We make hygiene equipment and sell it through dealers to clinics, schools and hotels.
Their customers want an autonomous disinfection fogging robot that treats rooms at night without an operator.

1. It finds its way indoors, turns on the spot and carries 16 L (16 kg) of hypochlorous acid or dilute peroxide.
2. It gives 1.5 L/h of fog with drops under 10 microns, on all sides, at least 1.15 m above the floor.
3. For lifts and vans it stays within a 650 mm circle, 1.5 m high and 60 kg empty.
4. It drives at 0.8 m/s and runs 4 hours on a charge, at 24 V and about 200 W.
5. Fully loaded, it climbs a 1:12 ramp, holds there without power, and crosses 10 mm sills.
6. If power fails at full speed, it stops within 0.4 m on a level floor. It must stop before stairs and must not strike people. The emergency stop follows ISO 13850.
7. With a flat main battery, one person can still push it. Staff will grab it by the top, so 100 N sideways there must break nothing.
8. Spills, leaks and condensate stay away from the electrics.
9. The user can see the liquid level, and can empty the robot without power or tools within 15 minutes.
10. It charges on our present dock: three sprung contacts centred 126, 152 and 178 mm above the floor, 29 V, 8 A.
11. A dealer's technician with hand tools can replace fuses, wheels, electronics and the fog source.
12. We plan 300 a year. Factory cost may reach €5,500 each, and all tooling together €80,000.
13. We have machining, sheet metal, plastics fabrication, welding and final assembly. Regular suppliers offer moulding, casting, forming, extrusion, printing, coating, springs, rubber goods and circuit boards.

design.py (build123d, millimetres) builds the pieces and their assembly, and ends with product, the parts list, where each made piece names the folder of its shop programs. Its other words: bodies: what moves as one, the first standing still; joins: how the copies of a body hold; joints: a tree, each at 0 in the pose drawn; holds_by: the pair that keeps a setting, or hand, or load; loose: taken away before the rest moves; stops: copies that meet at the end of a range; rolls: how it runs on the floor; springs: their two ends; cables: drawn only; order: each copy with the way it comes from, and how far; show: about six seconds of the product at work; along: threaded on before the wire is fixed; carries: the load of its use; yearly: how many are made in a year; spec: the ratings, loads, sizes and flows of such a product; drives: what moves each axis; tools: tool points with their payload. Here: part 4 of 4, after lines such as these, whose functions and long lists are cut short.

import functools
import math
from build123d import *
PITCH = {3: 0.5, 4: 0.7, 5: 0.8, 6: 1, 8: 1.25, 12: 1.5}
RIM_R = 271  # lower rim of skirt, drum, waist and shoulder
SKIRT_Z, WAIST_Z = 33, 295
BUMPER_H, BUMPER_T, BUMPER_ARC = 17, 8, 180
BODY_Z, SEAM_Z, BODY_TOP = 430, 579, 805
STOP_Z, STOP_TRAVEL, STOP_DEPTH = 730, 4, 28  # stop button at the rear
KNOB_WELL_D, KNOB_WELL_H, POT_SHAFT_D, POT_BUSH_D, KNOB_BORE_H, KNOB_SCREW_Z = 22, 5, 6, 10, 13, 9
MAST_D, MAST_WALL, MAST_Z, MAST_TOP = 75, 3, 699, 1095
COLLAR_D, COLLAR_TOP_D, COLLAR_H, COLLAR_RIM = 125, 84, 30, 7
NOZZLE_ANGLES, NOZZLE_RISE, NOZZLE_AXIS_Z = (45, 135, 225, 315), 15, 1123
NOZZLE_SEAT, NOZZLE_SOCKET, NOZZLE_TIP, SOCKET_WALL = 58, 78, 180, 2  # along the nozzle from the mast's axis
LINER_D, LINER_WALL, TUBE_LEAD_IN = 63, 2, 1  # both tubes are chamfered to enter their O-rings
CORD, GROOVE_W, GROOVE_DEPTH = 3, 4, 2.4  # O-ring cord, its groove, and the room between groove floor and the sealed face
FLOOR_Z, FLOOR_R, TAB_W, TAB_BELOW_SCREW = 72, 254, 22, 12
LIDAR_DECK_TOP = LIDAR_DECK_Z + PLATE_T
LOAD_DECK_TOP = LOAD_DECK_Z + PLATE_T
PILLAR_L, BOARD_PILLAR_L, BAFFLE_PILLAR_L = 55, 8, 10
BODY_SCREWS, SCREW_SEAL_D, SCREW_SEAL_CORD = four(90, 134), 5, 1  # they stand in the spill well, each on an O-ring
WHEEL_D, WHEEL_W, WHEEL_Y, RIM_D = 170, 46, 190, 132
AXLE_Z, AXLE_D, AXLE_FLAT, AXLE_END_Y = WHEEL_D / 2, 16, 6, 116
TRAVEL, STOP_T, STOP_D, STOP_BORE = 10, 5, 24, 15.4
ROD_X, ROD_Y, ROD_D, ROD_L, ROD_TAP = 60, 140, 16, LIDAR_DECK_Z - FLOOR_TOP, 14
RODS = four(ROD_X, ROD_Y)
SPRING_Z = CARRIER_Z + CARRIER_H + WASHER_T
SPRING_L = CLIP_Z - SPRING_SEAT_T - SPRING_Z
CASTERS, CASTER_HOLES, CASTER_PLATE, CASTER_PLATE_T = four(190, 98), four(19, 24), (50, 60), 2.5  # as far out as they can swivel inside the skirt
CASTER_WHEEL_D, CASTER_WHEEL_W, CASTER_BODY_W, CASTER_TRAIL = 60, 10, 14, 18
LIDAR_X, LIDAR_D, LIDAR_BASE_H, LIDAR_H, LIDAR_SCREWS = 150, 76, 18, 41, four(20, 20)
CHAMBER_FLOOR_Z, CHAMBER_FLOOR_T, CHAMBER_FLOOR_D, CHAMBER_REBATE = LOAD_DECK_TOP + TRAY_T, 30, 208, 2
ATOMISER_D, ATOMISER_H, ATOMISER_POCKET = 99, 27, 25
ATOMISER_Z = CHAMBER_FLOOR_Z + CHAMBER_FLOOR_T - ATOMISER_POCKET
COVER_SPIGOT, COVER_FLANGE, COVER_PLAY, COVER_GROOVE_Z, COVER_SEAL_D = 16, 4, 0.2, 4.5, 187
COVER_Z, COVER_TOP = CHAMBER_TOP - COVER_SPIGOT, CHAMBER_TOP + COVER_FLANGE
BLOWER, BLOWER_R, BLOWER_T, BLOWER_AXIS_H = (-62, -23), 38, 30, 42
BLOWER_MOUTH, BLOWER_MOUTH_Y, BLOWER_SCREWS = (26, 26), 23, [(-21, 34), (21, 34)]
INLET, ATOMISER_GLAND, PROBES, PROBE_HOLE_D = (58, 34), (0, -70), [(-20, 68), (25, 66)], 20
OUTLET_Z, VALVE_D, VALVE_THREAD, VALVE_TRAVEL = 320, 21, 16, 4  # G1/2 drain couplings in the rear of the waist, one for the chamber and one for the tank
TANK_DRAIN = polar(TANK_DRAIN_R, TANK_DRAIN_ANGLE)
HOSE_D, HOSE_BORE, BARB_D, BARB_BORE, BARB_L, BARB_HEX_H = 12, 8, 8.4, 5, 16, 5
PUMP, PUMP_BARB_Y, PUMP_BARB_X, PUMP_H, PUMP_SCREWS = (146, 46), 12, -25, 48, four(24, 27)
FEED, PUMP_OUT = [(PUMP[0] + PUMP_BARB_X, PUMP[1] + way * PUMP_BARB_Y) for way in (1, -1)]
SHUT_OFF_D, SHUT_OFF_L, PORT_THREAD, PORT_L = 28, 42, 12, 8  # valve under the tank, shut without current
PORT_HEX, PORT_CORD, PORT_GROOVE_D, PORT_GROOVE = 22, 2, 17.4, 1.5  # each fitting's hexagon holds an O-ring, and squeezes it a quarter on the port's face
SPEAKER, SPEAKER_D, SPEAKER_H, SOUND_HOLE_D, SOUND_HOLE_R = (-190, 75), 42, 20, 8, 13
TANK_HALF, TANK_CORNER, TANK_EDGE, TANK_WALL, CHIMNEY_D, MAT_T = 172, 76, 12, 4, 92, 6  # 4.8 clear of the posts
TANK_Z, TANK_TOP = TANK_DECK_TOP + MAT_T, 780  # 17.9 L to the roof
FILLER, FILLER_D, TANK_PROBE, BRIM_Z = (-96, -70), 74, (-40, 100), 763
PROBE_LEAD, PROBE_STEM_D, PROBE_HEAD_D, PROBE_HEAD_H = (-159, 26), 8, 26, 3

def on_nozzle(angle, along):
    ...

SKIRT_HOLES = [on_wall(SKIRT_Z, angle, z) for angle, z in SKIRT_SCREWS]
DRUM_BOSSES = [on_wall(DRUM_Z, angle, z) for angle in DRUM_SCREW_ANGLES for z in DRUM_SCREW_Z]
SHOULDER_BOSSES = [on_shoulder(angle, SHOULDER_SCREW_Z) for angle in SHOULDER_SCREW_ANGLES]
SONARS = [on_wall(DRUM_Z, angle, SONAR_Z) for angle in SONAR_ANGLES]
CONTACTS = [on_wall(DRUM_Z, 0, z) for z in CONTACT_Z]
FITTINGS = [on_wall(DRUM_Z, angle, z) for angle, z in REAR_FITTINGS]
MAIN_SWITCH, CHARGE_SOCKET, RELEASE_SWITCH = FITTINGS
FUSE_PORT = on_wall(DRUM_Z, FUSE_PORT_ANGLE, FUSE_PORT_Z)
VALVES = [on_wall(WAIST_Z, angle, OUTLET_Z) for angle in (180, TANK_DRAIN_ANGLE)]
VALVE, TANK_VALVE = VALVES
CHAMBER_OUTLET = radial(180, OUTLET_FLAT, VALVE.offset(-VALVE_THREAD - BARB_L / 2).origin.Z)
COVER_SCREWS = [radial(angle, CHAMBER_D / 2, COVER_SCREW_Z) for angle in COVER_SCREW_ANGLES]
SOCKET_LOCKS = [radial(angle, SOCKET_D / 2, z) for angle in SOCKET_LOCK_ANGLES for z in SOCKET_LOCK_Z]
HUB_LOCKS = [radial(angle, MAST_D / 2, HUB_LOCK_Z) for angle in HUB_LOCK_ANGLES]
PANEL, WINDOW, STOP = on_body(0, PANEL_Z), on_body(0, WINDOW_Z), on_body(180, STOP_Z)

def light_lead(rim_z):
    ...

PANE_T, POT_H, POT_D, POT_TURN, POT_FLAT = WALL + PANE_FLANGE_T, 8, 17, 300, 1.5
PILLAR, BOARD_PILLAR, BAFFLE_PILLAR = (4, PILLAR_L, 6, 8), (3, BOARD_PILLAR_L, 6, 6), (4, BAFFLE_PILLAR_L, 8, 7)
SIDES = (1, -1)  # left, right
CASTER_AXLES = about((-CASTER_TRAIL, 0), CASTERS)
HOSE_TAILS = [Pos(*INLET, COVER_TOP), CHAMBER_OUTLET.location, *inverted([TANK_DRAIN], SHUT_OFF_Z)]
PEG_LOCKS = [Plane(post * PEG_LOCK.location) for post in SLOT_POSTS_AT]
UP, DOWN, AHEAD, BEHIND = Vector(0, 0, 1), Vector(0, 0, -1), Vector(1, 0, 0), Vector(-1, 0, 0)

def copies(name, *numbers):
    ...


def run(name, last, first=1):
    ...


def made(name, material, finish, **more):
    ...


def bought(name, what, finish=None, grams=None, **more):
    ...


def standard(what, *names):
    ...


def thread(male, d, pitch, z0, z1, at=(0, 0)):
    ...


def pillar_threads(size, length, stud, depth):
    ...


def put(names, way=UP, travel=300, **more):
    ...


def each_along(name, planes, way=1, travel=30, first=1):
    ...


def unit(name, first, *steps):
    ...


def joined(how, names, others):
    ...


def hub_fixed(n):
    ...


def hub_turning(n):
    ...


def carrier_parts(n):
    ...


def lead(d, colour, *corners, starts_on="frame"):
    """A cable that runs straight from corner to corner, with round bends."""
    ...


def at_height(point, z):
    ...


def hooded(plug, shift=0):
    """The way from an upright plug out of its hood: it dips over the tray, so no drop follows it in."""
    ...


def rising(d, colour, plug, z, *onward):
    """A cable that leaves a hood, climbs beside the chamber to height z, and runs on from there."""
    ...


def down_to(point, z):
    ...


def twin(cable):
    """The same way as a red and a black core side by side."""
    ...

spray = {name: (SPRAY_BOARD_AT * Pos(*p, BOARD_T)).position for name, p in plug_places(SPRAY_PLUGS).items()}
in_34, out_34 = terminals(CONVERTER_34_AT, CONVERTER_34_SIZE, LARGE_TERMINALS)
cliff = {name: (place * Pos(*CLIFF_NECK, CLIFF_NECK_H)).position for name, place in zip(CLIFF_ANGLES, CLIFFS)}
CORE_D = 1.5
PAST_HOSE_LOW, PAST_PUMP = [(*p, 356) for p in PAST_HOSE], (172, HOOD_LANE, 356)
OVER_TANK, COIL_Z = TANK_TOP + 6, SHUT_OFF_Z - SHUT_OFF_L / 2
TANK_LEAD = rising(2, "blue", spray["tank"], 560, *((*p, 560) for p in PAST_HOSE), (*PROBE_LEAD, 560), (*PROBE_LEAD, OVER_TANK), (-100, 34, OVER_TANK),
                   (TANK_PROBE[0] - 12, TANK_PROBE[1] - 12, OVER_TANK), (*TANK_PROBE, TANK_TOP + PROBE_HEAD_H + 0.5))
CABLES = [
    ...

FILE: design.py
    *[core for name, probe, z in zip(("low", "high"), PROBES, (525, 530)) for core in twin(rising(2, "grey", spray[name], z, *down_to((*probe, COVER_TOP + PROBE_HEAD_H), z)))],
    *twin(TANK_LEAD), {**TANK_LEAD, "d": CORE_D},
    lead(4, "black", *hooded(spray["fog"], 15), (108, 100, 372), (108, -100, 372), *reversed(hooded(in_34, 25))),
    rising(5, "black", out_34, 560, (*ATOMISER_GLAND, 560), (*ATOMISER_GLAND, 410), (0, -40, 375), (0, -40, ATOMISER_Z + ATOMISER_H + 8)),
    *twin(lead(3, "black", *hooded(spray["pump"], 20), PAST_PUMP, *down_to((PUMP[0] + 25, PUMP[1], CHAMBER_FLOOR_Z + PUMP_H / 2 + 15), 362))),
    *twin(lead(3, "black", *hooded(spray["valve"], 20), (FEED[0], 100, 380), (FEED[0], 100, COIL_Z), (FEED[0], FEED[1] + SHUT_OFF_D / 2, COIL_Z))),
    *twin(lead(3, "grey", *hooded(spray["speaker"], -10), *PAST_HOSE_LOW, *down_to((*SPEAKER, LOAD_DECK_TOP + SPEAKER_H), 356))),
    lead(3, "grey", *hooded(spray["knob"], 20), PAST_PUMP, at_height(PANEL.offset(-PANE_T - 5).origin, 368), PANEL.from_local_coords((0, -POT_D / 2, -PANE_T - 5))),
    *twin(lead(3, "white", *hooded(spray["light"], -20), PAST_HOSE_LOW[0], (-150, 105, 356), *(light_lead(WAIST_Z).offset(-d).origin for d in (20, 0)))),
    *[lead(3, "grey", *hooded(spray[f"{name} cliff"], 10), PAST_PUMP, *down_to(cliff[name], 335)) for name in ("front", "left", "right")],
    *[lead(3, "grey", *hooded(spray[f"{name} cliff"], -5), *PAST_HOSE_LOW, *down_to(cliff[name], 345)) for name in ("rear", "rear left", "rear right")],
]

WHITE, BLACK, STEEL, ALU = "white plastic", "black plastic", "zinc steel", "aluminium"
HUB_MOTOR = "brushless hub motor 6.5 inch 24 V 150 W with Hall sensors, 1024-line encoder and spring-applied brake 4 N m, 24 V 8 W"
CASTER = "twin-wheel swivel caster 60 mm, polyurethane wheels, plate 50 x 60"
SONAR, LIDAR = "ultrasonic range sensor 40 kHz 5 V", "360 degree lidar 12 m with brushless spindle motor, 5 V 2.5 W"
BLOWER_NAME, POT = "radial fan 75 x 30 with brushless motor, 24 V 5 W, and mesh filter", "potentiometer 10k with 6 mm flatted shaft and friction"
STOP_NAME, VALVE_NAME = "emergency stop switch 22 mm, latching, two closed contacts", "self-closing panel coupling G1/2 with sprung valve and 8 mm hose tail, PP"
FLOAT, GAUGE = "float switch on a stem, with rubber bung", "column level gauge, ports 152 apart, with clear tube and two push-in bungs"
BARREL = [thread(True, 22, 1, 0, -14)]
HOSE = {"material": "silicone", "flexible": True, "tube": HOSE_D}

product = {
    "name": "Autonomous disinfection fogging robot",
    "yearly": 300,
    "pieces": {
        **made("Skirt", "ABS", WHITE), **made("Drum", "ABS", WHITE), **made("Waist", "ABS", WHITE), **made("Shoulder", "ABS", WHITE),
        **made("Body shell", "ABS", WHITE), **made("Body crown", "ABS", WHITE), **made("Screw boss", "ABS", WHITE), **made("Sonar bezel", "ABS", BLACK),
        **made("Dock contact", "brass C260", "nickel"),
        **made("Level window", "acrylic", "clear"), **made("Control panel", "acrylic", BLACK), **made("Lid", "acrylic", BLACK), **made("Filler flap", "acrylic", BLACK),
        **made("Knob", "acetal (POM)", WHITE), **made("Collar", "acetal (POM)", WHITE),
        **made("Mast", "aluminium 6063-T6", "white paint"), **made("Duct liner", "PVC", "grey plastic"),
        **made("Head bowl", "ABS", WHITE), **made("Head cap", "ABS", WHITE), **made("Nozzle", "PVC", WHITE),
        **made("Floor plate", "structural steel S355", STEEL), **made("Base post", "free-cutting steel 11SMnPb30", STEEL), **made("Slot post", "stainless steel 316", "stainless steel"),
        **made("Deck peg", "stainless steel 316", "stainless steel"), **made("Drip hood", "aluminium 5052-H32", ALU),
        **made("Drum bracket", "mild steel S235", STEEL), **made("Shoulder bracket", "mild steel S235", STEEL),
        **made("Lidar deck", "aluminium 5052-H32", ALU), **made("Load deck", "aluminium 5052-H32", "black paint"),
        **made("Tank deck", "aluminium 5052-H32", ALU), **made("Top plate", "aluminium 5052-H32", ALU),
        **made("Front shelf", "aluminium 5052-H32", ALU), **made("Rear shelf", "aluminium 5052-H32", ALU),
        **made("Frame post", "aluminium 6061-T6", ALU), **made("Tank post", "aluminium 6061-T6", ALU), **made("Mast socket", "aluminium 6061-T6", ALU),
        **made("Wheel carrier", "aluminium 6061-T6", ALU), **made("Axle cap", "aluminium 6061-T6", ALU),
        **made("Guide rod", "hardened shaft steel", "chrome"), **made("Spring seat", "acetal (POM)", WHITE),
        **made("Suspension spring", "spring steel", "blackened steel"), **made("Rubber stop", "rubber NR", "black rubber"),
        **made("Tank", "HDPE", "#e8e8e0 plastic"), **made("Tank spigot", "HDPE", "#e8e8e0 plastic"), **made("Tank mat", "rubber EPDM", "black rubber"),
        **made("Filler neck", "HDPE", "#e8e8e0 plastic"), **made("Strainer", "stainless steel 316", "stainless steel"),
        **made("Drip tray", "ABS", "grey plastic"), **made("Drain pipe", "PVC", "grey plastic"), **made("Down pipe", "PVC", "grey plastic"),
        **made("Chamber floor", "PP", "#d8d4c4 plastic"), **made("Chamber wall", "PP", "#d8d4c4 plastic"),
        **made("Chamber cover", "PP", "#d8d4c4 plastic"), **made("Splash baffle", "PP", "#d8d4c4 plastic"),
        **made("Base board", "FR4", "#1f6b3a plastic"), **made("Spray board", "FR4", "#1f6b3a plastic"),
        **bought("Hub stator", HUB_MOTOR, "steel", 1350), **bought("Hub brake", HUB_MOTOR, STEEL, 280), **bought("Hub rotor", HUB_MOTOR, "black paint", 900), **bought("Hub cover", HUB_MOTOR, "black paint", 170),
        **bought("Hub bearing inner ring", HUB_MOTOR, "steel", 14), **bought("Hub bearing outer ring", HUB_MOTOR, "steel", 25),
        **bought("Tyre", HUB_MOTOR, "black rubber", 460, material="rubber"),
        **bought("Caster plate", CASTER, STEEL, 80), **bought("Caster fork", CASTER, STEEL, 110), **bought("Caster wheel", CASTER, "grey plastic", 70),
        **bought("Ball bushing", "linear ball bushing LM16LUU, nickel plated, sealed", "steel", 145),
        **bought("Light ring", "LED strip 24 V 8 W in an opal PVC sleeve 14 x 8", "#f4f6ff plastic", 200, material="PVC"),
        **bought("Bumper", "pressure-sensitive safety edge switch 17 x 8, 1.5 switching travel, with 8k2 end resistor", "#232a66 plastic", 130, material="rubber EPDM"),
        **bought("Sonar horn", SONAR, "#c4c2dc plastic", 20), **bought("Sonar transducer", SONAR, BLACK, 5),
        **bought("Cliff sensor", "time-of-flight floor sensor 5 V, I2C, 2 m range, 25 degree field, 50 Hz, in a sealed angled case", BLACK, 12),
        **bought("Lidar base", LIDAR, BLACK, 120, threads=[thread(False, 3, 0.5, 0, 6, p) for p in LIDAR_SCREWS]), **bought("Lidar head", LIDAR, BLACK, 70),
        **bought("Battery", "lithium battery pack 24 V 48 Ah with protection circuit and thermistor", "#2a4a8c paint", 7000),
        **bought("Computer", "fanless computer 12 V 15 W with Wi-Fi", "black paint", 550),
        **bought("Motor driver", "two-channel hub motor driver 24 V, 2 x 15 A, RS-485, with forward limit input", "black paint", 420),
        **bought("Back-up battery", "NiMH back-up battery 24 V 0.8 Ah with its own charger and fuse", "grey plastic", 320),
        **bought("Charge diode", "ideal-diode module 40 V 15 A, potted", BLACK, 25),
        **bought("Fuse block", "covered fuse block, four separate ways, with blade fuses 30 A, 5 A, 10 A and 10 A", BLACK, 80), **bought("Terminal block", "terminal block, two poles, 60 A", "grey plastic", 70),
        **bought("Relay", "relay 24 V coil, 40 A", BLACK, 45),
        **bought("Computer converter", "DC converter 24 V to 12 V 3 A", ALU, 60), **bought("Atomiser converter", "DC converter 24 V to 34 V 3 A", ALU, 280),
        **bought("Inertial unit", "nine-axis inertial sensor 5 V, I2C", "#c0281e paint", 20), **bought("Speaker", "waterproof speaker 8 ohm 2 W", BLACK, 40),
        **bought("Trunk plug", "blind-mate plug with potted back, keyed, 8 poles, 10 A", BLACK, 45), **bought("Trunk socket", "blind-mate socket, floating, 8 poles, 10 A", BLACK, 45),
        **bought("Fuse port plug", "blanking plug 50 mm", "#f0f0f0 rubber", 10, material="rubber EPDM"),
        **bought("Main switch", "latching push switch 22 mm, 24 V 5 A", BLACK, 25, threads=BARREL),
        **bought("Brake release switch", "key switch 22 mm, IP65, three changeover contacts, 24 V 3 A", "stainless steel", 45, threads=BARREL),
        **bought("Charge socket", "charging socket 22 mm, IP67, 3 shrouded female poles, 10 A", STEEL, 35, threads=BARREL),
        **bought("Socket cap", "sealing cap for a 29 mm socket flange, on a strap", "black rubber", 3, material="rubber EPDM"),
        **bought("Stop switch", STOP_NAME, "yellow plastic", 30, threads=BARREL), **bought("Stop button", STOP_NAME, "red plastic", 12),
        **bought("Panel nut", "panel nut M22 x 1", BLACK, 2, threads=[thread(False, 22, 1, 0, 4)]),
        **bought("Potentiometer", POT, "steel", 9, threads=[thread(True, POT_BUSH_D, 0.75, -PANE_T, 5)]), **bought("Potentiometer shaft", POT, "steel", 4),
        **bought("Mast grommet", "pipe grommet for 75 mm, in 3 mm sheet", "black rubber", 8, material="rubber EPDM"),
        **bought("Filler grommet", "pipe grommet for 80 mm, in 3 mm sheet", "black rubber", 9, material="rubber EPDM"),
        **bought("Body seal", "self-adhesive closed-cell silicone sponge strip 5 x 3, cut to length", "#f0f0f0 rubber", 12, material="foam"),
        **bought("Tank pad", "self-adhesive foam pad 30 x 16", "black rubber", 2, material="foam"),
        **bought("Lead grommet", "grommet 8 x 4", "black rubber", 1, material="rubber"), **bought("Cable clamp", "stand-off cable clamp for 6 mm, snap-in", WHITE, 2, material="PA6"),
        **bought("Atomiser", "ultrasonic atomiser, four discs, 1.7 MHz, 34 V 100 W, 1.5 L/h, with thermal cut-out", "stainless steel", 650, material="stainless steel 316"),
        **bought("Blower housing", BLOWER_NAME, BLACK, 70), **bought("Blower wheel", BLOWER_NAME, BLACK, 25),
        **bought("Feed pump", "peristaltic pump 24 V 6 W, 250 mL/min", "#3a6ab0 plastic", 190),
        **bought("Dry switch", FLOAT, WHITE, 16, material="PP"), **bought("Level switch", FLOAT, WHITE, 15, material="PP"), **bought("Tank switch", FLOAT, WHITE, 22, material="PP"),
        **bought("Switch bung", FLOAT, "black rubber", 6, material="rubber EPDM"),
        **bought("Level gauge", GAUGE, "#6a6e7e plastic", 90, material="PP"), **bought("Gauge tube", GAUGE, "clear", 7, material="PVC"), **bought("Gauge bung", GAUGE, "black rubber", 2, material="rubber EPDM"),
        **bought("Shut-off valve", "solenoid valve 24 V 5 W, normally closed, M12 x 1.5 with O-ring groove and 8 mm hose tail, PP with EPDM seals", BLACK, 90, material="PP", threads=[thread(True, PORT_THREAD, PITCH[PORT_THREAD], 0, PORT_L)]),
        **bought("Hose tail", "hose tail M12 x 1.5 with O-ring groove, for 8 mm hose", WHITE, 3, material="PP", threads=[thread(True, PORT_THREAD, PITCH[PORT_THREAD], 0, -PORT_L)]),
        **bought("Feed hose", "silicone hose 8 x 12", "clear", 17, **HOSE), **bought("Inlet hose", "silicone hose 8 x 12", "clear", 22, **HOSE), **bought("Drain hose", "silicone hose 8 x 12", "clear", 11, **HOSE),
        **bought("Tank hose", "silicone hose 8 x 12", "clear", 26, **HOSE), **bought("Hose clip", "ear clip 12 mm, stainless", "stainless steel", 1),
        **bought("Drain valve", VALVE_NAME, WHITE, 8, material="PP", threads=[thread(True, VALVE_D, 1.814, 0, -VALVE_THREAD)]), **bought("Drain valve poppet", VALVE_NAME, WHITE, 1, material="PP"),
        **bought("Valve nut", "back nut G1/2", WHITE, 2, material="PP", threads=[thread(False, VALVE_D, 1.814, 0, 6)]),
        **bought("Filler cap", "vented rubber plug 68 mm", "black rubber", 30, material="rubber EPDM"),
        **bought("Pillar", f"hexagon pillar M4 x {PILLAR_L}, male and female", "brass", 16, threads=pillar_threads(*PILLAR)),
        **bought("Board pillar", f"hexagon pillar M3 x {BOARD_PILLAR_L}, male and female", "brass", 2, threads=pillar_threads(*BOARD_PILLAR)),
        **bought("Baffle pillar", f"hexagon pillar M4 x {BAFFLE_PILLAR_L}, male and female, PP", WHITE, 1, material="PP", threads=pillar_threads(*BAFFLE_PILLAR)),
        # Screws that go into metal carry a nylon locking patch; liquid threadlocker would craze the ABS. Stainless in stainless goes in with anti-seize paste.
        **standard("ISO7380 M4x6", "Bay screw", "Clamp screw", "Shelf unit screw", "Inertial unit screw", "Trunk socket screw"),
        **standard("ISO7380 M4x6 A4", "Deck unit screw", "Cliff sensor screw", "Hood screw"),
        **bought("Body screw", "sealing screw M4 x 8 A4, socket pan head with O-ring groove", "stainless steel", 2, material="stainless steel 316", threads=[thread(True, 4, PITCH[4], 0, -8)]),
        **standard("ISO7380 M4x8", "Battery screw", "Bracket screw", "Waist screw"), **standard("ISO7380 M4x8 A4", "Skirt screw", "Shell screw", "Pump screw", "Baffle screw"),
        **standard("ISO7380 M4x10", "Shelf screw"), **standard("ISO7089 M16", "Seat washer"), **standard("DIN6799 12", "Rod clip"), **standard("ISO2338 3x8", "Post dowel"),
        **standard("ISO7380 M4x12 A4", "Blower screw", "Collar screw"), **standard("ISO7380 M4x35 A4", "Chamber screw"),
        **standard("ISO7380 M6x12", "Caster screw"), **standard("CLINCH M6", "Caster nut"),
        **standard("ISO7380 M6x16", "Base post screw", "Tank post screw"), **standard("ISO7380 M6x16 A4", "Peg screw"), **standard("ISO7380 M8x16 A4", "Slot post screw", "Frame post screw"),
        **standard("ISO4762 M6x35", "Axle cap screw"), **standard("ISO7045 M3x6", "Board screw"), **standard("ISO7045 M3x8", "Lidar screw"),
        **standard("ISO10642 M4x8", "Socket screw"), **standard("TAPPING 3.5x13 A4", "Cover screw"),
        **standard("ISO4026 M4x16", "Knob screw"), **standard("ISO4026 M3x6 A4", "Head lock screw"), **standard("ISO4026 M5x5", "Mast lock screw"), **standard("ISO4026 M6x8 A4", "Peg lock screw"),
        **standard("STUD M3x12", "Contact stud"), **standard("ISO4032 M3", "Contact nut"),  # each lead's ring lug lies between its two nuts; the lug is left out
        **standard("ISO4035 M10x0.75", "Potentiometer nut"),
        **standard("GLAND M12", "Cable gland"), **standard("FOOT 10x3", "Rubber pad"),
        **{name: {"bought": f"ORING {bore}x{cord}", "material": "rubber EPDM"} for name, bore, cord in (
            ("Cover seal", COVER_SEAL_D, CORD), ("Liner seal", LINER_D, CORD), ("Port seal", PORT_THREAD, PORT_CORD), ("Screw seal", SCREW_SEAL_D, SCREW_SEAL_CORD))},
        "Collar seal": {"bought": f"ORING {MAST_D}x{CORD}", "material": "silicone"},  # 40 Shore A, squeezed a tenth: it slides at about 15 N
    },
    "bodies": {
        "frame": ["Floor plate-1"],
        "left carrier": carrier_parts(1) + hub_fixed(1), "right carrier": carrier_parts(2) + hub_fixed(2),
        "left wheel": hub_turning(1), "right wheel": hub_turning(2),
        **{f"caster fork {n}": [f"Caster fork-{n}"] for n in range(1, 5)},
        **{f"caster wheel {n}": [f"Caster wheel-{n}"] for n in range(1, 5)},
        "lidar head": ["Lidar head-1"], "blower wheel": ["Blower wheel-1"],
        "knob": ["Knob-1", "Knob screw-1", "Potentiometer shaft-1"], "stop button": ["Stop button-1"], "valve poppet": ["Drain valve poppet-1"], "tank valve poppet": ["Drain valve poppet-2"],
        "lid": ["Lid-1", "Collar-1", "Collar seal-1", *run("Collar screw", 4), *run("Rubber pad", 4)],
        "filler flap": ["Filler flap-1", *run("Rubber pad", 8, 5)],
    },

    "joins": [
        *joined("glue", run("Ball bushing", 4), copies("Wheel carrier", 1, 1, 2, 2)), *joined("press", run("Rubber stop", 8), run("Guide rod", 4)),
        *joined("press", run("Post dowel", 3), run("Slot post", 3)), *joined("press", ["Fuse port plug-1", "Socket cap-1"], ["Drum-1", "Charge socket-1"]), *joined("glue", "Body seal-1", "Shoulder-1"),
        *joined("press", ["Mast grommet-1", "Filler grommet-1"], "Body crown-1"), *joined("press", run("Gauge bung", 2), "Tank-1"), *joined("press", run("Gauge bung", 2), "Level gauge-1"),
        *joined("press", run("Caster nut", 16), "Floor plate-1"), *joined("press", run("Contact stud", 3), run("Dock contact", 3)),  # clinched
        *joined("glue", ["Bumper-1", "Light ring-1"], "Skirt-1"), *joined("glue", "Light ring-2", "Waist-1"), *joined("glue", run("Dock contact", 3), "Drum-1"),  # double-sided tape
        *joined("glue", run("Screw boss", 8) + run("Sonar bezel", 4), "Drum-1"), *joined("glue", run("Screw boss", 12, 9), "Shoulder-1"),
        *joined("glue", run("Sonar horn", 4), run("Sonar bezel", 4)), *joined("glue", "Down pipe-1", "Floor plate-1"),  # set in silicone, which can be cut free
        *joined("glue", ["Body crown-1", "Control panel-1", "Level window-1"], "Body shell-1"), *joined("glue", "Drain pipe-1", "Drip tray-1"),
        *joined("weld", "Chamber floor-1", "Chamber wall-1"), *joined("weld", [*run("Tank spigot", 2), "Filler neck-1"], "Tank-1"),  # a hot-gas weld; spin welds
        *joined("rests", "Atomiser-1", "Chamber floor-1"), *joined("rests", "Strainer-1", "Filler neck-1"), *joined("press", "Filler cap-1", "Filler neck-1"),
        *joined("press", run("Switch bung", 3), ["Chamber cover-1", "Chamber cover-1", "Tank-1"]),
        *joined("clamp", run("Hose clip", 8), [f"{name} hose-1" for name in ("Feed", "Inlet", "Drain", "Tank") for _ in range(2)]), *joined("press", ["Hose tail-3", "Drain valve-2"], "Tank hose-1"),
        *joined("press", ["Feed pump-1", "Shut-off valve-1"], "Feed hose-1"), *joined("press", ["Feed pump-1", "Hose tail-1"], "Inlet hose-1"), *joined("press", ["Hose tail-2", "Drain valve-1"], "Drain hose-1"),
        *joined("glue", "Tank mat-1", "Tank deck-1"), *joined("glue", run("Tank pad", 4), "Top plate-1"),
        *joined("glue", run("Rubber pad", 4), "Lid-1"), *joined("glue", run("Rubber pad", 8, 5), "Filler flap-1"),
        *joined("press", "Liner seal-1", "Chamber cover-1"),  # it only lies in its groove, squeezed by the liner
        *joined("glue", [*run("Nozzle", 4), "Head cap-1", "Duct liner-1"], "Head bowl-1"), *joined("glue", run("Nozzle", 4), "Head cap-1"),
    ],
    "joints": [
        *[{"name": f"{name} suspension", "type": "slide", "on": "frame", "moves": f"{name} carrier", "at": [0, side * ROD_Y, AXLE_Z], "axis": [0, 0, 1], "range": [-TRAVEL, TRAVEL]} for name, side in zip(("left", "right"), SIDES)],
        *[{"name": f"{name} wheel", "type": "hinge", "on": f"{name} carrier", "moves": f"{name} wheel", "at": [0, side * WHEEL_Y, AXLE_Z], "axis": [0, 1, 0]} for name, side in zip(("left", "right"), SIDES)],
        *[{"name": f"caster swivel {n}", "type": "hinge", "on": "frame", "moves": f"caster fork {n}", "at": [*p, FLOOR_Z - 9], "axis": [0, 0, 1]} for n, p in enumerate(CASTERS, 1)],
        *[{"name": f"caster roll {n}", "type": "hinge", "on": f"caster fork {n}", "moves": f"caster wheel {n}", "at": [*p, CASTER_WHEEL_D / 2], "axis": [0, 1, 0]} for n, p in enumerate(CASTER_AXLES, 1)],
        {"name": "lidar", "type": "hinge", "on": "frame", "moves": "lidar head", "at": [LIDAR_X, 0, LIDAR_DECK_TOP + LIDAR_BASE_H], "axis": [0, 0, 1]},
        {"name": "blower", "type": "hinge", "on": "frame", "moves": "blower wheel", "at": [*BLOWER, COVER_TOP + BLOWER_AXIS_H], "axis": [1, 0, 0]},
        {"name": "fog knob", "type": "hinge", "on": "frame", "moves": "knob", "at": list(PANEL.origin), "axis": list(PANEL.z_dir), "range": [-POT_TURN / 2, POT_TURN / 2], "holds_by": ["Potentiometer-1", "Potentiometer shaft-1"]},
        {"name": "stop button", "type": "slide", "on": "frame", "moves": "stop button", "at": list(STOP.origin), "axis": list(-STOP.z_dir), "range": [0, STOP_TRAVEL], "holds_by": ["Stop switch-1", "Stop button-1"]},
        *[{"name": f"{whose}drain valve", "type": "slide", "on": "frame", "moves": f"{whose}valve poppet", "at": list(valve.offset(-6).origin), "axis": list(-valve.z_dir), "range": [0, VALVE_TRAVEL],
           "holds_by": [f"Drain valve-{n}", f"Drain valve poppet-{n}"]} for n, whose, valve in zip((1, 2), ("", "tank "), VALVES)],
        {"name": "lid", "type": "slide", "on": "frame", "moves": "lid", "at": [0, 0, BODY_TOP], "axis": [0, 0, 1], "range": [0, MAST_TOP - BODY_TOP - COLLAR_H], "holds_by": ["Collar seal-1", "Mast-1"]},
        {"name": "filler flap", "type": "slide", "on": "frame", "moves": "filler flap", "at": [*FILLER, BODY_TOP], "axis": [-1, 0, 3], "range": [0, 60], "loose": True},  # up and to the rear, clear of the nozzles
    ],
    "stops": [
        *[{"joint": f"{name} suspension", "at": -TRAVEL, "between": [f"Wheel carrier-{n}", f"Rubber stop-{2 * n}"]} for name, n in (("left", 1), ("right", 2))],
        *[{"joint": f"{name} suspension", "at": TRAVEL, "between": [f"Seat washer-{n}", f"Rubber stop-{n + 4}"]} for name, n in (("left", 1), ("right", 3))],
        {"joint": "filler flap", "at": 0, "between": ["Rubber pad-5", "Body crown-1"]},
        {"joint": "lid", "at": 0, "between": ["Rubber pad-1", "Body crown-1"]}, {"joint": "lid", "at": MAST_TOP - BODY_TOP - COLLAR_H, "between": ["Collar-1", "Head bowl-1"]},
    ],
    "springs": [{"copy": f"Suspension spring-{n}", "from": ["left carrier" if y > 0 else "right carrier", [x, y, SPRING_Z]], "to": ["frame", [x, y, SPRING_Z + SPRING_L]]} for n, (x, y) in enumerate(RODS, 1)],
    "drives": [
        *[{"joint": f"{name} wheel", "by": [f"Hub stator-{n}", f"Hub rotor-{n}"], "rated": 5, "peak": 12, "speed": 540, "brake": True} for n, name in ((1, "left"), (2, "right"))],  # 0.8 m/s
        {"joint": "lidar", "by": ["Lidar base-1", "Lidar head-1"], "rated": 0.01, "peak": 0.02, "speed": 3600},
        {"joint": "blower", "by": ["Blower housing-1", "Blower wheel-1"], "rated": 0.01, "peak": 0.02, "speed": 18000},
    ],
    "rolls": {"along": [1, 0, 0], "wheels": [["left wheel", "Tyre-1"], ["right wheel", "Tyre-2"], *([f"caster roll {n}", f"Caster wheel-{n}"] for n in range(1, 5))]},
    "tools": [{"on": "Tank-1", "at": [0, 0, (TANK_Z + TANK_TOP) / 2], "payload_kg": 16}],
    "carries": [{"on": ["Tank-1"], "newtons": 160}],
    "cables": CABLES,
    # Service: wheels and casters come off from below, and the fuses through the port in the drum. The atomiser is descaled in place: citric acid is
    # pumped in, and the chamber drains through its coupling; the tank empties through the other. Three lock screws free the fog unit; the drum then lifts off and bares the boards.
    # The battery comes out once the lidar deck is off. For new discs, head, lid, body shell, top plate and tank come off; the tank's valve keeps it shut.
    "order": [
        {"put": ["Floor plate-1"]}, put(run("Caster nut", 16), UP, 20), put("Lead grommet-1", UP, 20), put("Down pipe-1", UP, 30), put(run("Cable clamp", 2), UP, 30), put(run("Clamp screw", 2), UP, 30),
        *[put([f"Caster plate-{n}", f"Caster fork-{n}", f"Caster wheel-{n}"], DOWN, 30) for n in range(1, 5)], put(run("Caster screw", 16), DOWN, 80),
        put(run("Base post", 4)), put(run("Base post screw", 4), DOWN, 80),
        # The rods stand in their bushings while they are screwed down, and so take the carrier's spacing. A hand presses each seat down for its clip.
        *[unit(f"drive {n}", f"Wheel carrier-{n}", put(copies("Ball bushing", 2 * n - 1, 2 * n), UP, 80), put(hub_fixed(n) + hub_turning(n), DOWN, 200),
               put(f"Axle cap-{n}", DOWN, 100), put(run("Axle cap screw", 4 * n, 4 * n - 3), DOWN, 100),
               put(copies("Guide rod", 2 * n - 1, 2 * n), UP, 200), put(copies("Rubber stop", 2 * n - 1, 2 * n), DOWN, 90)) for n in (1, 2)],
        put("@drive 1"), put("@drive 2"), put(run("Base post screw", 8, 5), DOWN, 80),
        put(run("Seat washer", 4), UP, 90), put(run("Rubber stop", 8, 5), UP, 90), put(run("Suspension spring", 4), UP, 90), put(run("Spring seat", 4), UP, 90), put(run("Rod clip", 4), BEHIND, 25),
        unit("skirt", "Skirt-1", put("Light ring-1", UP, 30), put("Bumper-1", UP, 80)), put("@skirt"), *each_along("Skirt screw", SKIRT_HOLES),
        put("Battery-1"), put(run("Battery screw", 4)), put(["Computer-1", "Motor driver-1", "Back-up battery-1"]), put(run("Bay screw", 10)), put(run("Pillar", 8)),
        put(["Front shelf-1", "Rear shelf-1"]), put(run("Shelf screw", 8)),
        put(["Fuse block-1", "Terminal block-1", *run("Relay", 2), "Charge diode-1", "Computer converter-1"]), put(run("Shelf unit screw", 12)),
        put(run("Board pillar", 4)), put("Base board-1"), put(run("Board screw", 4)),
        *[unit(f"slot post {n}", f"Slot post-{n}", put(f"Post dowel-{n}", DOWN, 20)) for n in (1, 2, 3)],
        unit("lidar deck", "Lidar deck-1", put("Trunk socket-1", UP, 20), put(run("Trunk socket screw", 2), UP, 50), put(["Lidar base-1", "Lidar head-1"], UP, 30), put(run("Lidar screw", 4), DOWN, 30),
             put("Inertial unit-1", DOWN, 30), put(run("Inertial unit screw", 2), DOWN, 30), *[put(f"@slot post {n}", UP, 60) for n in (1, 2, 3)], put(run("Slot post screw", 3), DOWN, 30),
             put(run("Drum bracket", 4), UP, 200), put(run("Bracket screw", 8), UP, 60)),
        put("@lidar deck"), put(run("Base post screw", 16, 9), UP, 80),
        *[unit(f"contact {n}", f"Dock contact-{n}", put(f"Contact stud-{n}", CONTACTS[0].z_dir, 20)) for n in (1, 2, 3)],
        unit("drum", "Drum-1", *each_along("Screw boss", DRUM_BOSSES, -1), *each_along("Sonar bezel", SONARS, -1),
             *[put([f"Sonar horn-{n}", f"Sonar transducer-{n}"], plane.z_dir, 40) for n, plane in enumerate(SONARS, 1)],
             *[put(f"@contact {n}", CONTACTS[0].z_dir, 30) for n in (1, 2, 3)], *each_along("Contact nut", 2 * CONTACTS, -1),
             put("Main switch-1", MAIN_SWITCH.z_dir, 50), put("Charge socket-1", CHARGE_SOCKET.z_dir, 50), put("Brake release switch-1", RELEASE_SWITCH.z_dir, 50),
             *each_along("Panel nut", FITTINGS, -1, 45), put("Socket cap-1", CHARGE_SOCKET.z_dir, 20)),
        put("@drum"), *each_along("Shell screw", DRUM_BOSSES), put("Fuse port plug-1", FUSE_PORT.z_dir, 20),
        unit("body frame", "Load deck-1", put(run("Frame post", 4), UP, 30), put(run("Frame post screw", 4), DOWN, 30), put(run("Deck peg", 3), DOWN, 30), put(run("Peg screw", 3), UP, 30),
             put(run("Cliff sensor", 6), DOWN, 30), put(run("Cliff sensor screw", 12), DOWN, 30)),
        put("@body frame", UP, 60), *each_along("Peg lock screw", PEG_LOCKS, travel=90),
        put(["Trunk plug-1", "Atomiser converter-1", "Speaker-1"]), put(run("Deck unit screw", 6)),
        put(run("Board pillar", 8, 5)), put("Spray board-1"), put(run("Board screw", 8, 5)), put(run("Drip hood", 2)), put(run("Hood screw", 8)),
        *[unit(f"tail {n}", f"Hose tail-{n}", put(f"Port seal-{n}", -Plane(place).z_dir, 15)) for n, place in enumerate(HOSE_TAILS, 1)], unit("shut-off", "Shut-off valve-1", put("Port seal-4", UP, 15)),
        unit("tray", "Drip tray-1", put("Drain pipe-1", DOWN, 20)), put("@tray", UP, 330), put("Feed pump-1"), put(run("Pump screw", 4)),
        unit("chamber", "Chamber floor-1", put("Chamber wall-1", UP, 20), put("@tail 2", BEHIND, 30), put("Atomiser-1", UP, 200)), put("@chamber"), put(run("Chamber screw", 4)),
        unit("cover", "Chamber cover-1", put(["Cover seal-1", "Liner seal-1"], in_place="opened"), put(run("Baffle pillar", 3), DOWN, 30), put("Splash baffle-1", DOWN, 30), put(run("Baffle screw", 3), DOWN, 30),
             put(["Blower housing-1", "Blower wheel-1"], UP, 30), put(run("Blower screw", 2), UP, 100), put("Cable gland-1", UP, 30), put("@tail 1", UP, 30),
             put(["Dry switch-1", "Switch bung-1"], UP, 240), put(["Level switch-1", "Switch bung-2"], UP, 240)),
        put("@cover"), *each_along("Cover screw", COVER_SCREWS, travel=20),
        unit("feed hose", "Feed hose-1", put("Hose clip-1", DOWN, 20), put("Hose clip-2", UP, 20)), put("@feed hose"),
        unit("inlet hose", "Inlet hose-1", put(copies("Hose clip", 3, 4), DOWN, 20)), put("@inlet hose"),
        put(run("Pillar", 12, 9)), unit("waist", "Waist-1", put("Light ring-2", UP, 30)), put("@waist"), put(run("Waist screw", 4)),
        *[put([f"Drain valve-{n}", f"Drain valve poppet-{n}"], valve.z_dir, 50) for n, valve in enumerate(VALVES, 1)], *each_along("Valve nut", VALVES, -1, 35),
        put(["Drain hose-1", "Tank hose-1"], in_place="threaded"), put(run("Hose clip", 8, 5), in_place="opened"),  # each hose is bent on with its clips, which are then crimped
        put(run("Shoulder bracket", 4)), put(run("Bracket screw", 16, 9)),
        unit("shoulder", "Shoulder-1", *each_along("Screw boss", SHOULDER_BOSSES, -1, first=9), put("Body seal-1", UP, 60)),
        put("@shoulder"),  # it lies loose on its brackets until the body has centred it in the seal
        unit("tank deck", "Tank deck-1", put("Lead grommet-2", UP, 20), put(run("Tank post", 4), UP, 30), put(run("Tank post screw", 4), DOWN, 30)),
        put("@tank deck"), put(run("Frame post screw", 8, 5)), put("Tank mat-1"),
        unit("tank", "Tank-1", put(run("Tank spigot", 2), DOWN, 20), put("@shut-off", DOWN, 20), put("@tail 3", DOWN, 20), put(["Tank switch-1", "Switch bung-3"], UP, 200),
             put(run("Gauge bung", 2), AHEAD, 20), put(["Level gauge-1", "Gauge tube-1"], AHEAD, 40), put("Filler neck-1", UP, 30), put("Strainer-1", UP, 60), put("Filler cap-1", UP, 30)), put("@tank"),
        unit("mast", "Top plate-1", put(run("Tank pad", 4), DOWN, 20), put("Mast socket-1", DOWN, 20), put(run("Socket screw", 4), DOWN, 120), put("Mast-1", UP, 120), *each_along("Mast lock screw", SOCKET_LOCKS, travel=20)),
        put("@mast", UP, 150), put(run("Tank post screw", 8, 5), UP, 60),
        unit("body", "Body shell-1", put("Body crown-1", UP, 20), put("Level window-1", -WINDOW.z_dir, 20), put("Control panel-1", -PANEL.z_dir, 20), put(["Potentiometer-1", "Potentiometer shaft-1"], -PANEL.z_dir, 30),
             put("Potentiometer nut-1", PANEL.z_dir, 30), put("Knob-1", PANEL.z_dir, 30), put("Knob screw-1", -PANEL.y_dir, 30),
             put(["Stop switch-1", "Stop button-1"], STOP.z_dir, 50), put("Panel nut-4", -STOP.z_dir, 45), put(["Mast grommet-1", "Filler grommet-1"], UP, 20)),
        *[unit(f"body screw {n}", f"Body screw-{n}", put(f"Screw seal-{n}", DOWN, 15)) for n in range(1, 5)],
        put("@body", UP, 850), *[put(f"@body screw {n}", UP, 60) for n in range(1, 5)], *each_along("Shell screw", SHOULDER_BOSSES, first=9),
        unit("lid", "Lid-1", put("Collar-1", UP, 20), put(run("Collar screw", 4), DOWN, 30), put(run("Rubber pad", 4), DOWN, 20), put("Collar seal-1", in_place="opened")), put("@lid", UP, 500),
        unit("flap", "Filler flap-1", put(run("Rubber pad", 8, 5), DOWN, 20)), put("@flap", UP, 60),
        unit("head", "Head bowl-1", put("Head cap-1", UP, 30), put("Duct liner-1", DOWN, 30), *each_along("Nozzle", [on_nozzle(angle, 0) for angle in NOZZLE_ANGLES])),
        put("@head", UP, 800), *each_along("Head lock screw", HUB_LOCKS),
    ],
    "show": [
        {"light": True, "move": {"fog knob": 110, "lidar": 720}, "seconds": 1},
        {"move": {"roll": 450, "lidar": 1620, "blower": 1800}, "seconds": 1.2, "steady": True},
        {"move": {"roll": 900, "lidar": 2520, "blower": 3600}, "seconds": 1.2, "steady": True},
        {"move": {"roll": 820, **{f"caster swivel {n}": 180 for n in range(1, 5)}, "lidar": 3060, "blower": 4680}, "seconds": 0.7},
        {"move": {"roll": 0, "lidar": 4500, "blower": 7560}, "seconds": 2, "steady": True},
    ],
    "spec": {
        "grams": 47000,
        "size": [None, 2 * (RIM_R + BUMPER_T), 1187], "volts": 24, "watts": 200, "run_hours": 4,
        "flows": [
            {"of": "water", "bar": 0.1, "in": [*FEED, TANK_Z + TANK_WALL / 2], "out": [*INLET, COVER_Z + 2], "bore": 4},  # disinfectant, from the tank through valve and pump
            {"of": "air", "bar": 0.002, "in": [BLOWER[0], BLOWER[1] + BLOWER_MOUTH_Y, COVER_TOP - 2], "out": list(on_nozzle(NOZZLE_ANGLES[0], NOZZLE_TIP - 3).origin), "bore": 20},  # it carries the fog
            {"of": "water", "bar": 0.01, "in": list(CHAMBER_OUTLET.offset(2 - PORT_L).origin), "out": list(VALVE.offset(2).origin), "open": {"drain valve": VALVE_TRAVEL}, "shut": {"drain valve": 0}, "bore": 4},
            {"of": "water", "bar": 0.05, "in": [*TANK_DRAIN, TANK_Z + TANK_WALL / 2], "out": list(TANK_VALVE.offset(2).origin), "open": {"tank drain valve": VALVE_TRAVEL}, "shut": {"tank drain valve": 0}, "bore": 4},
        ],
    },
}
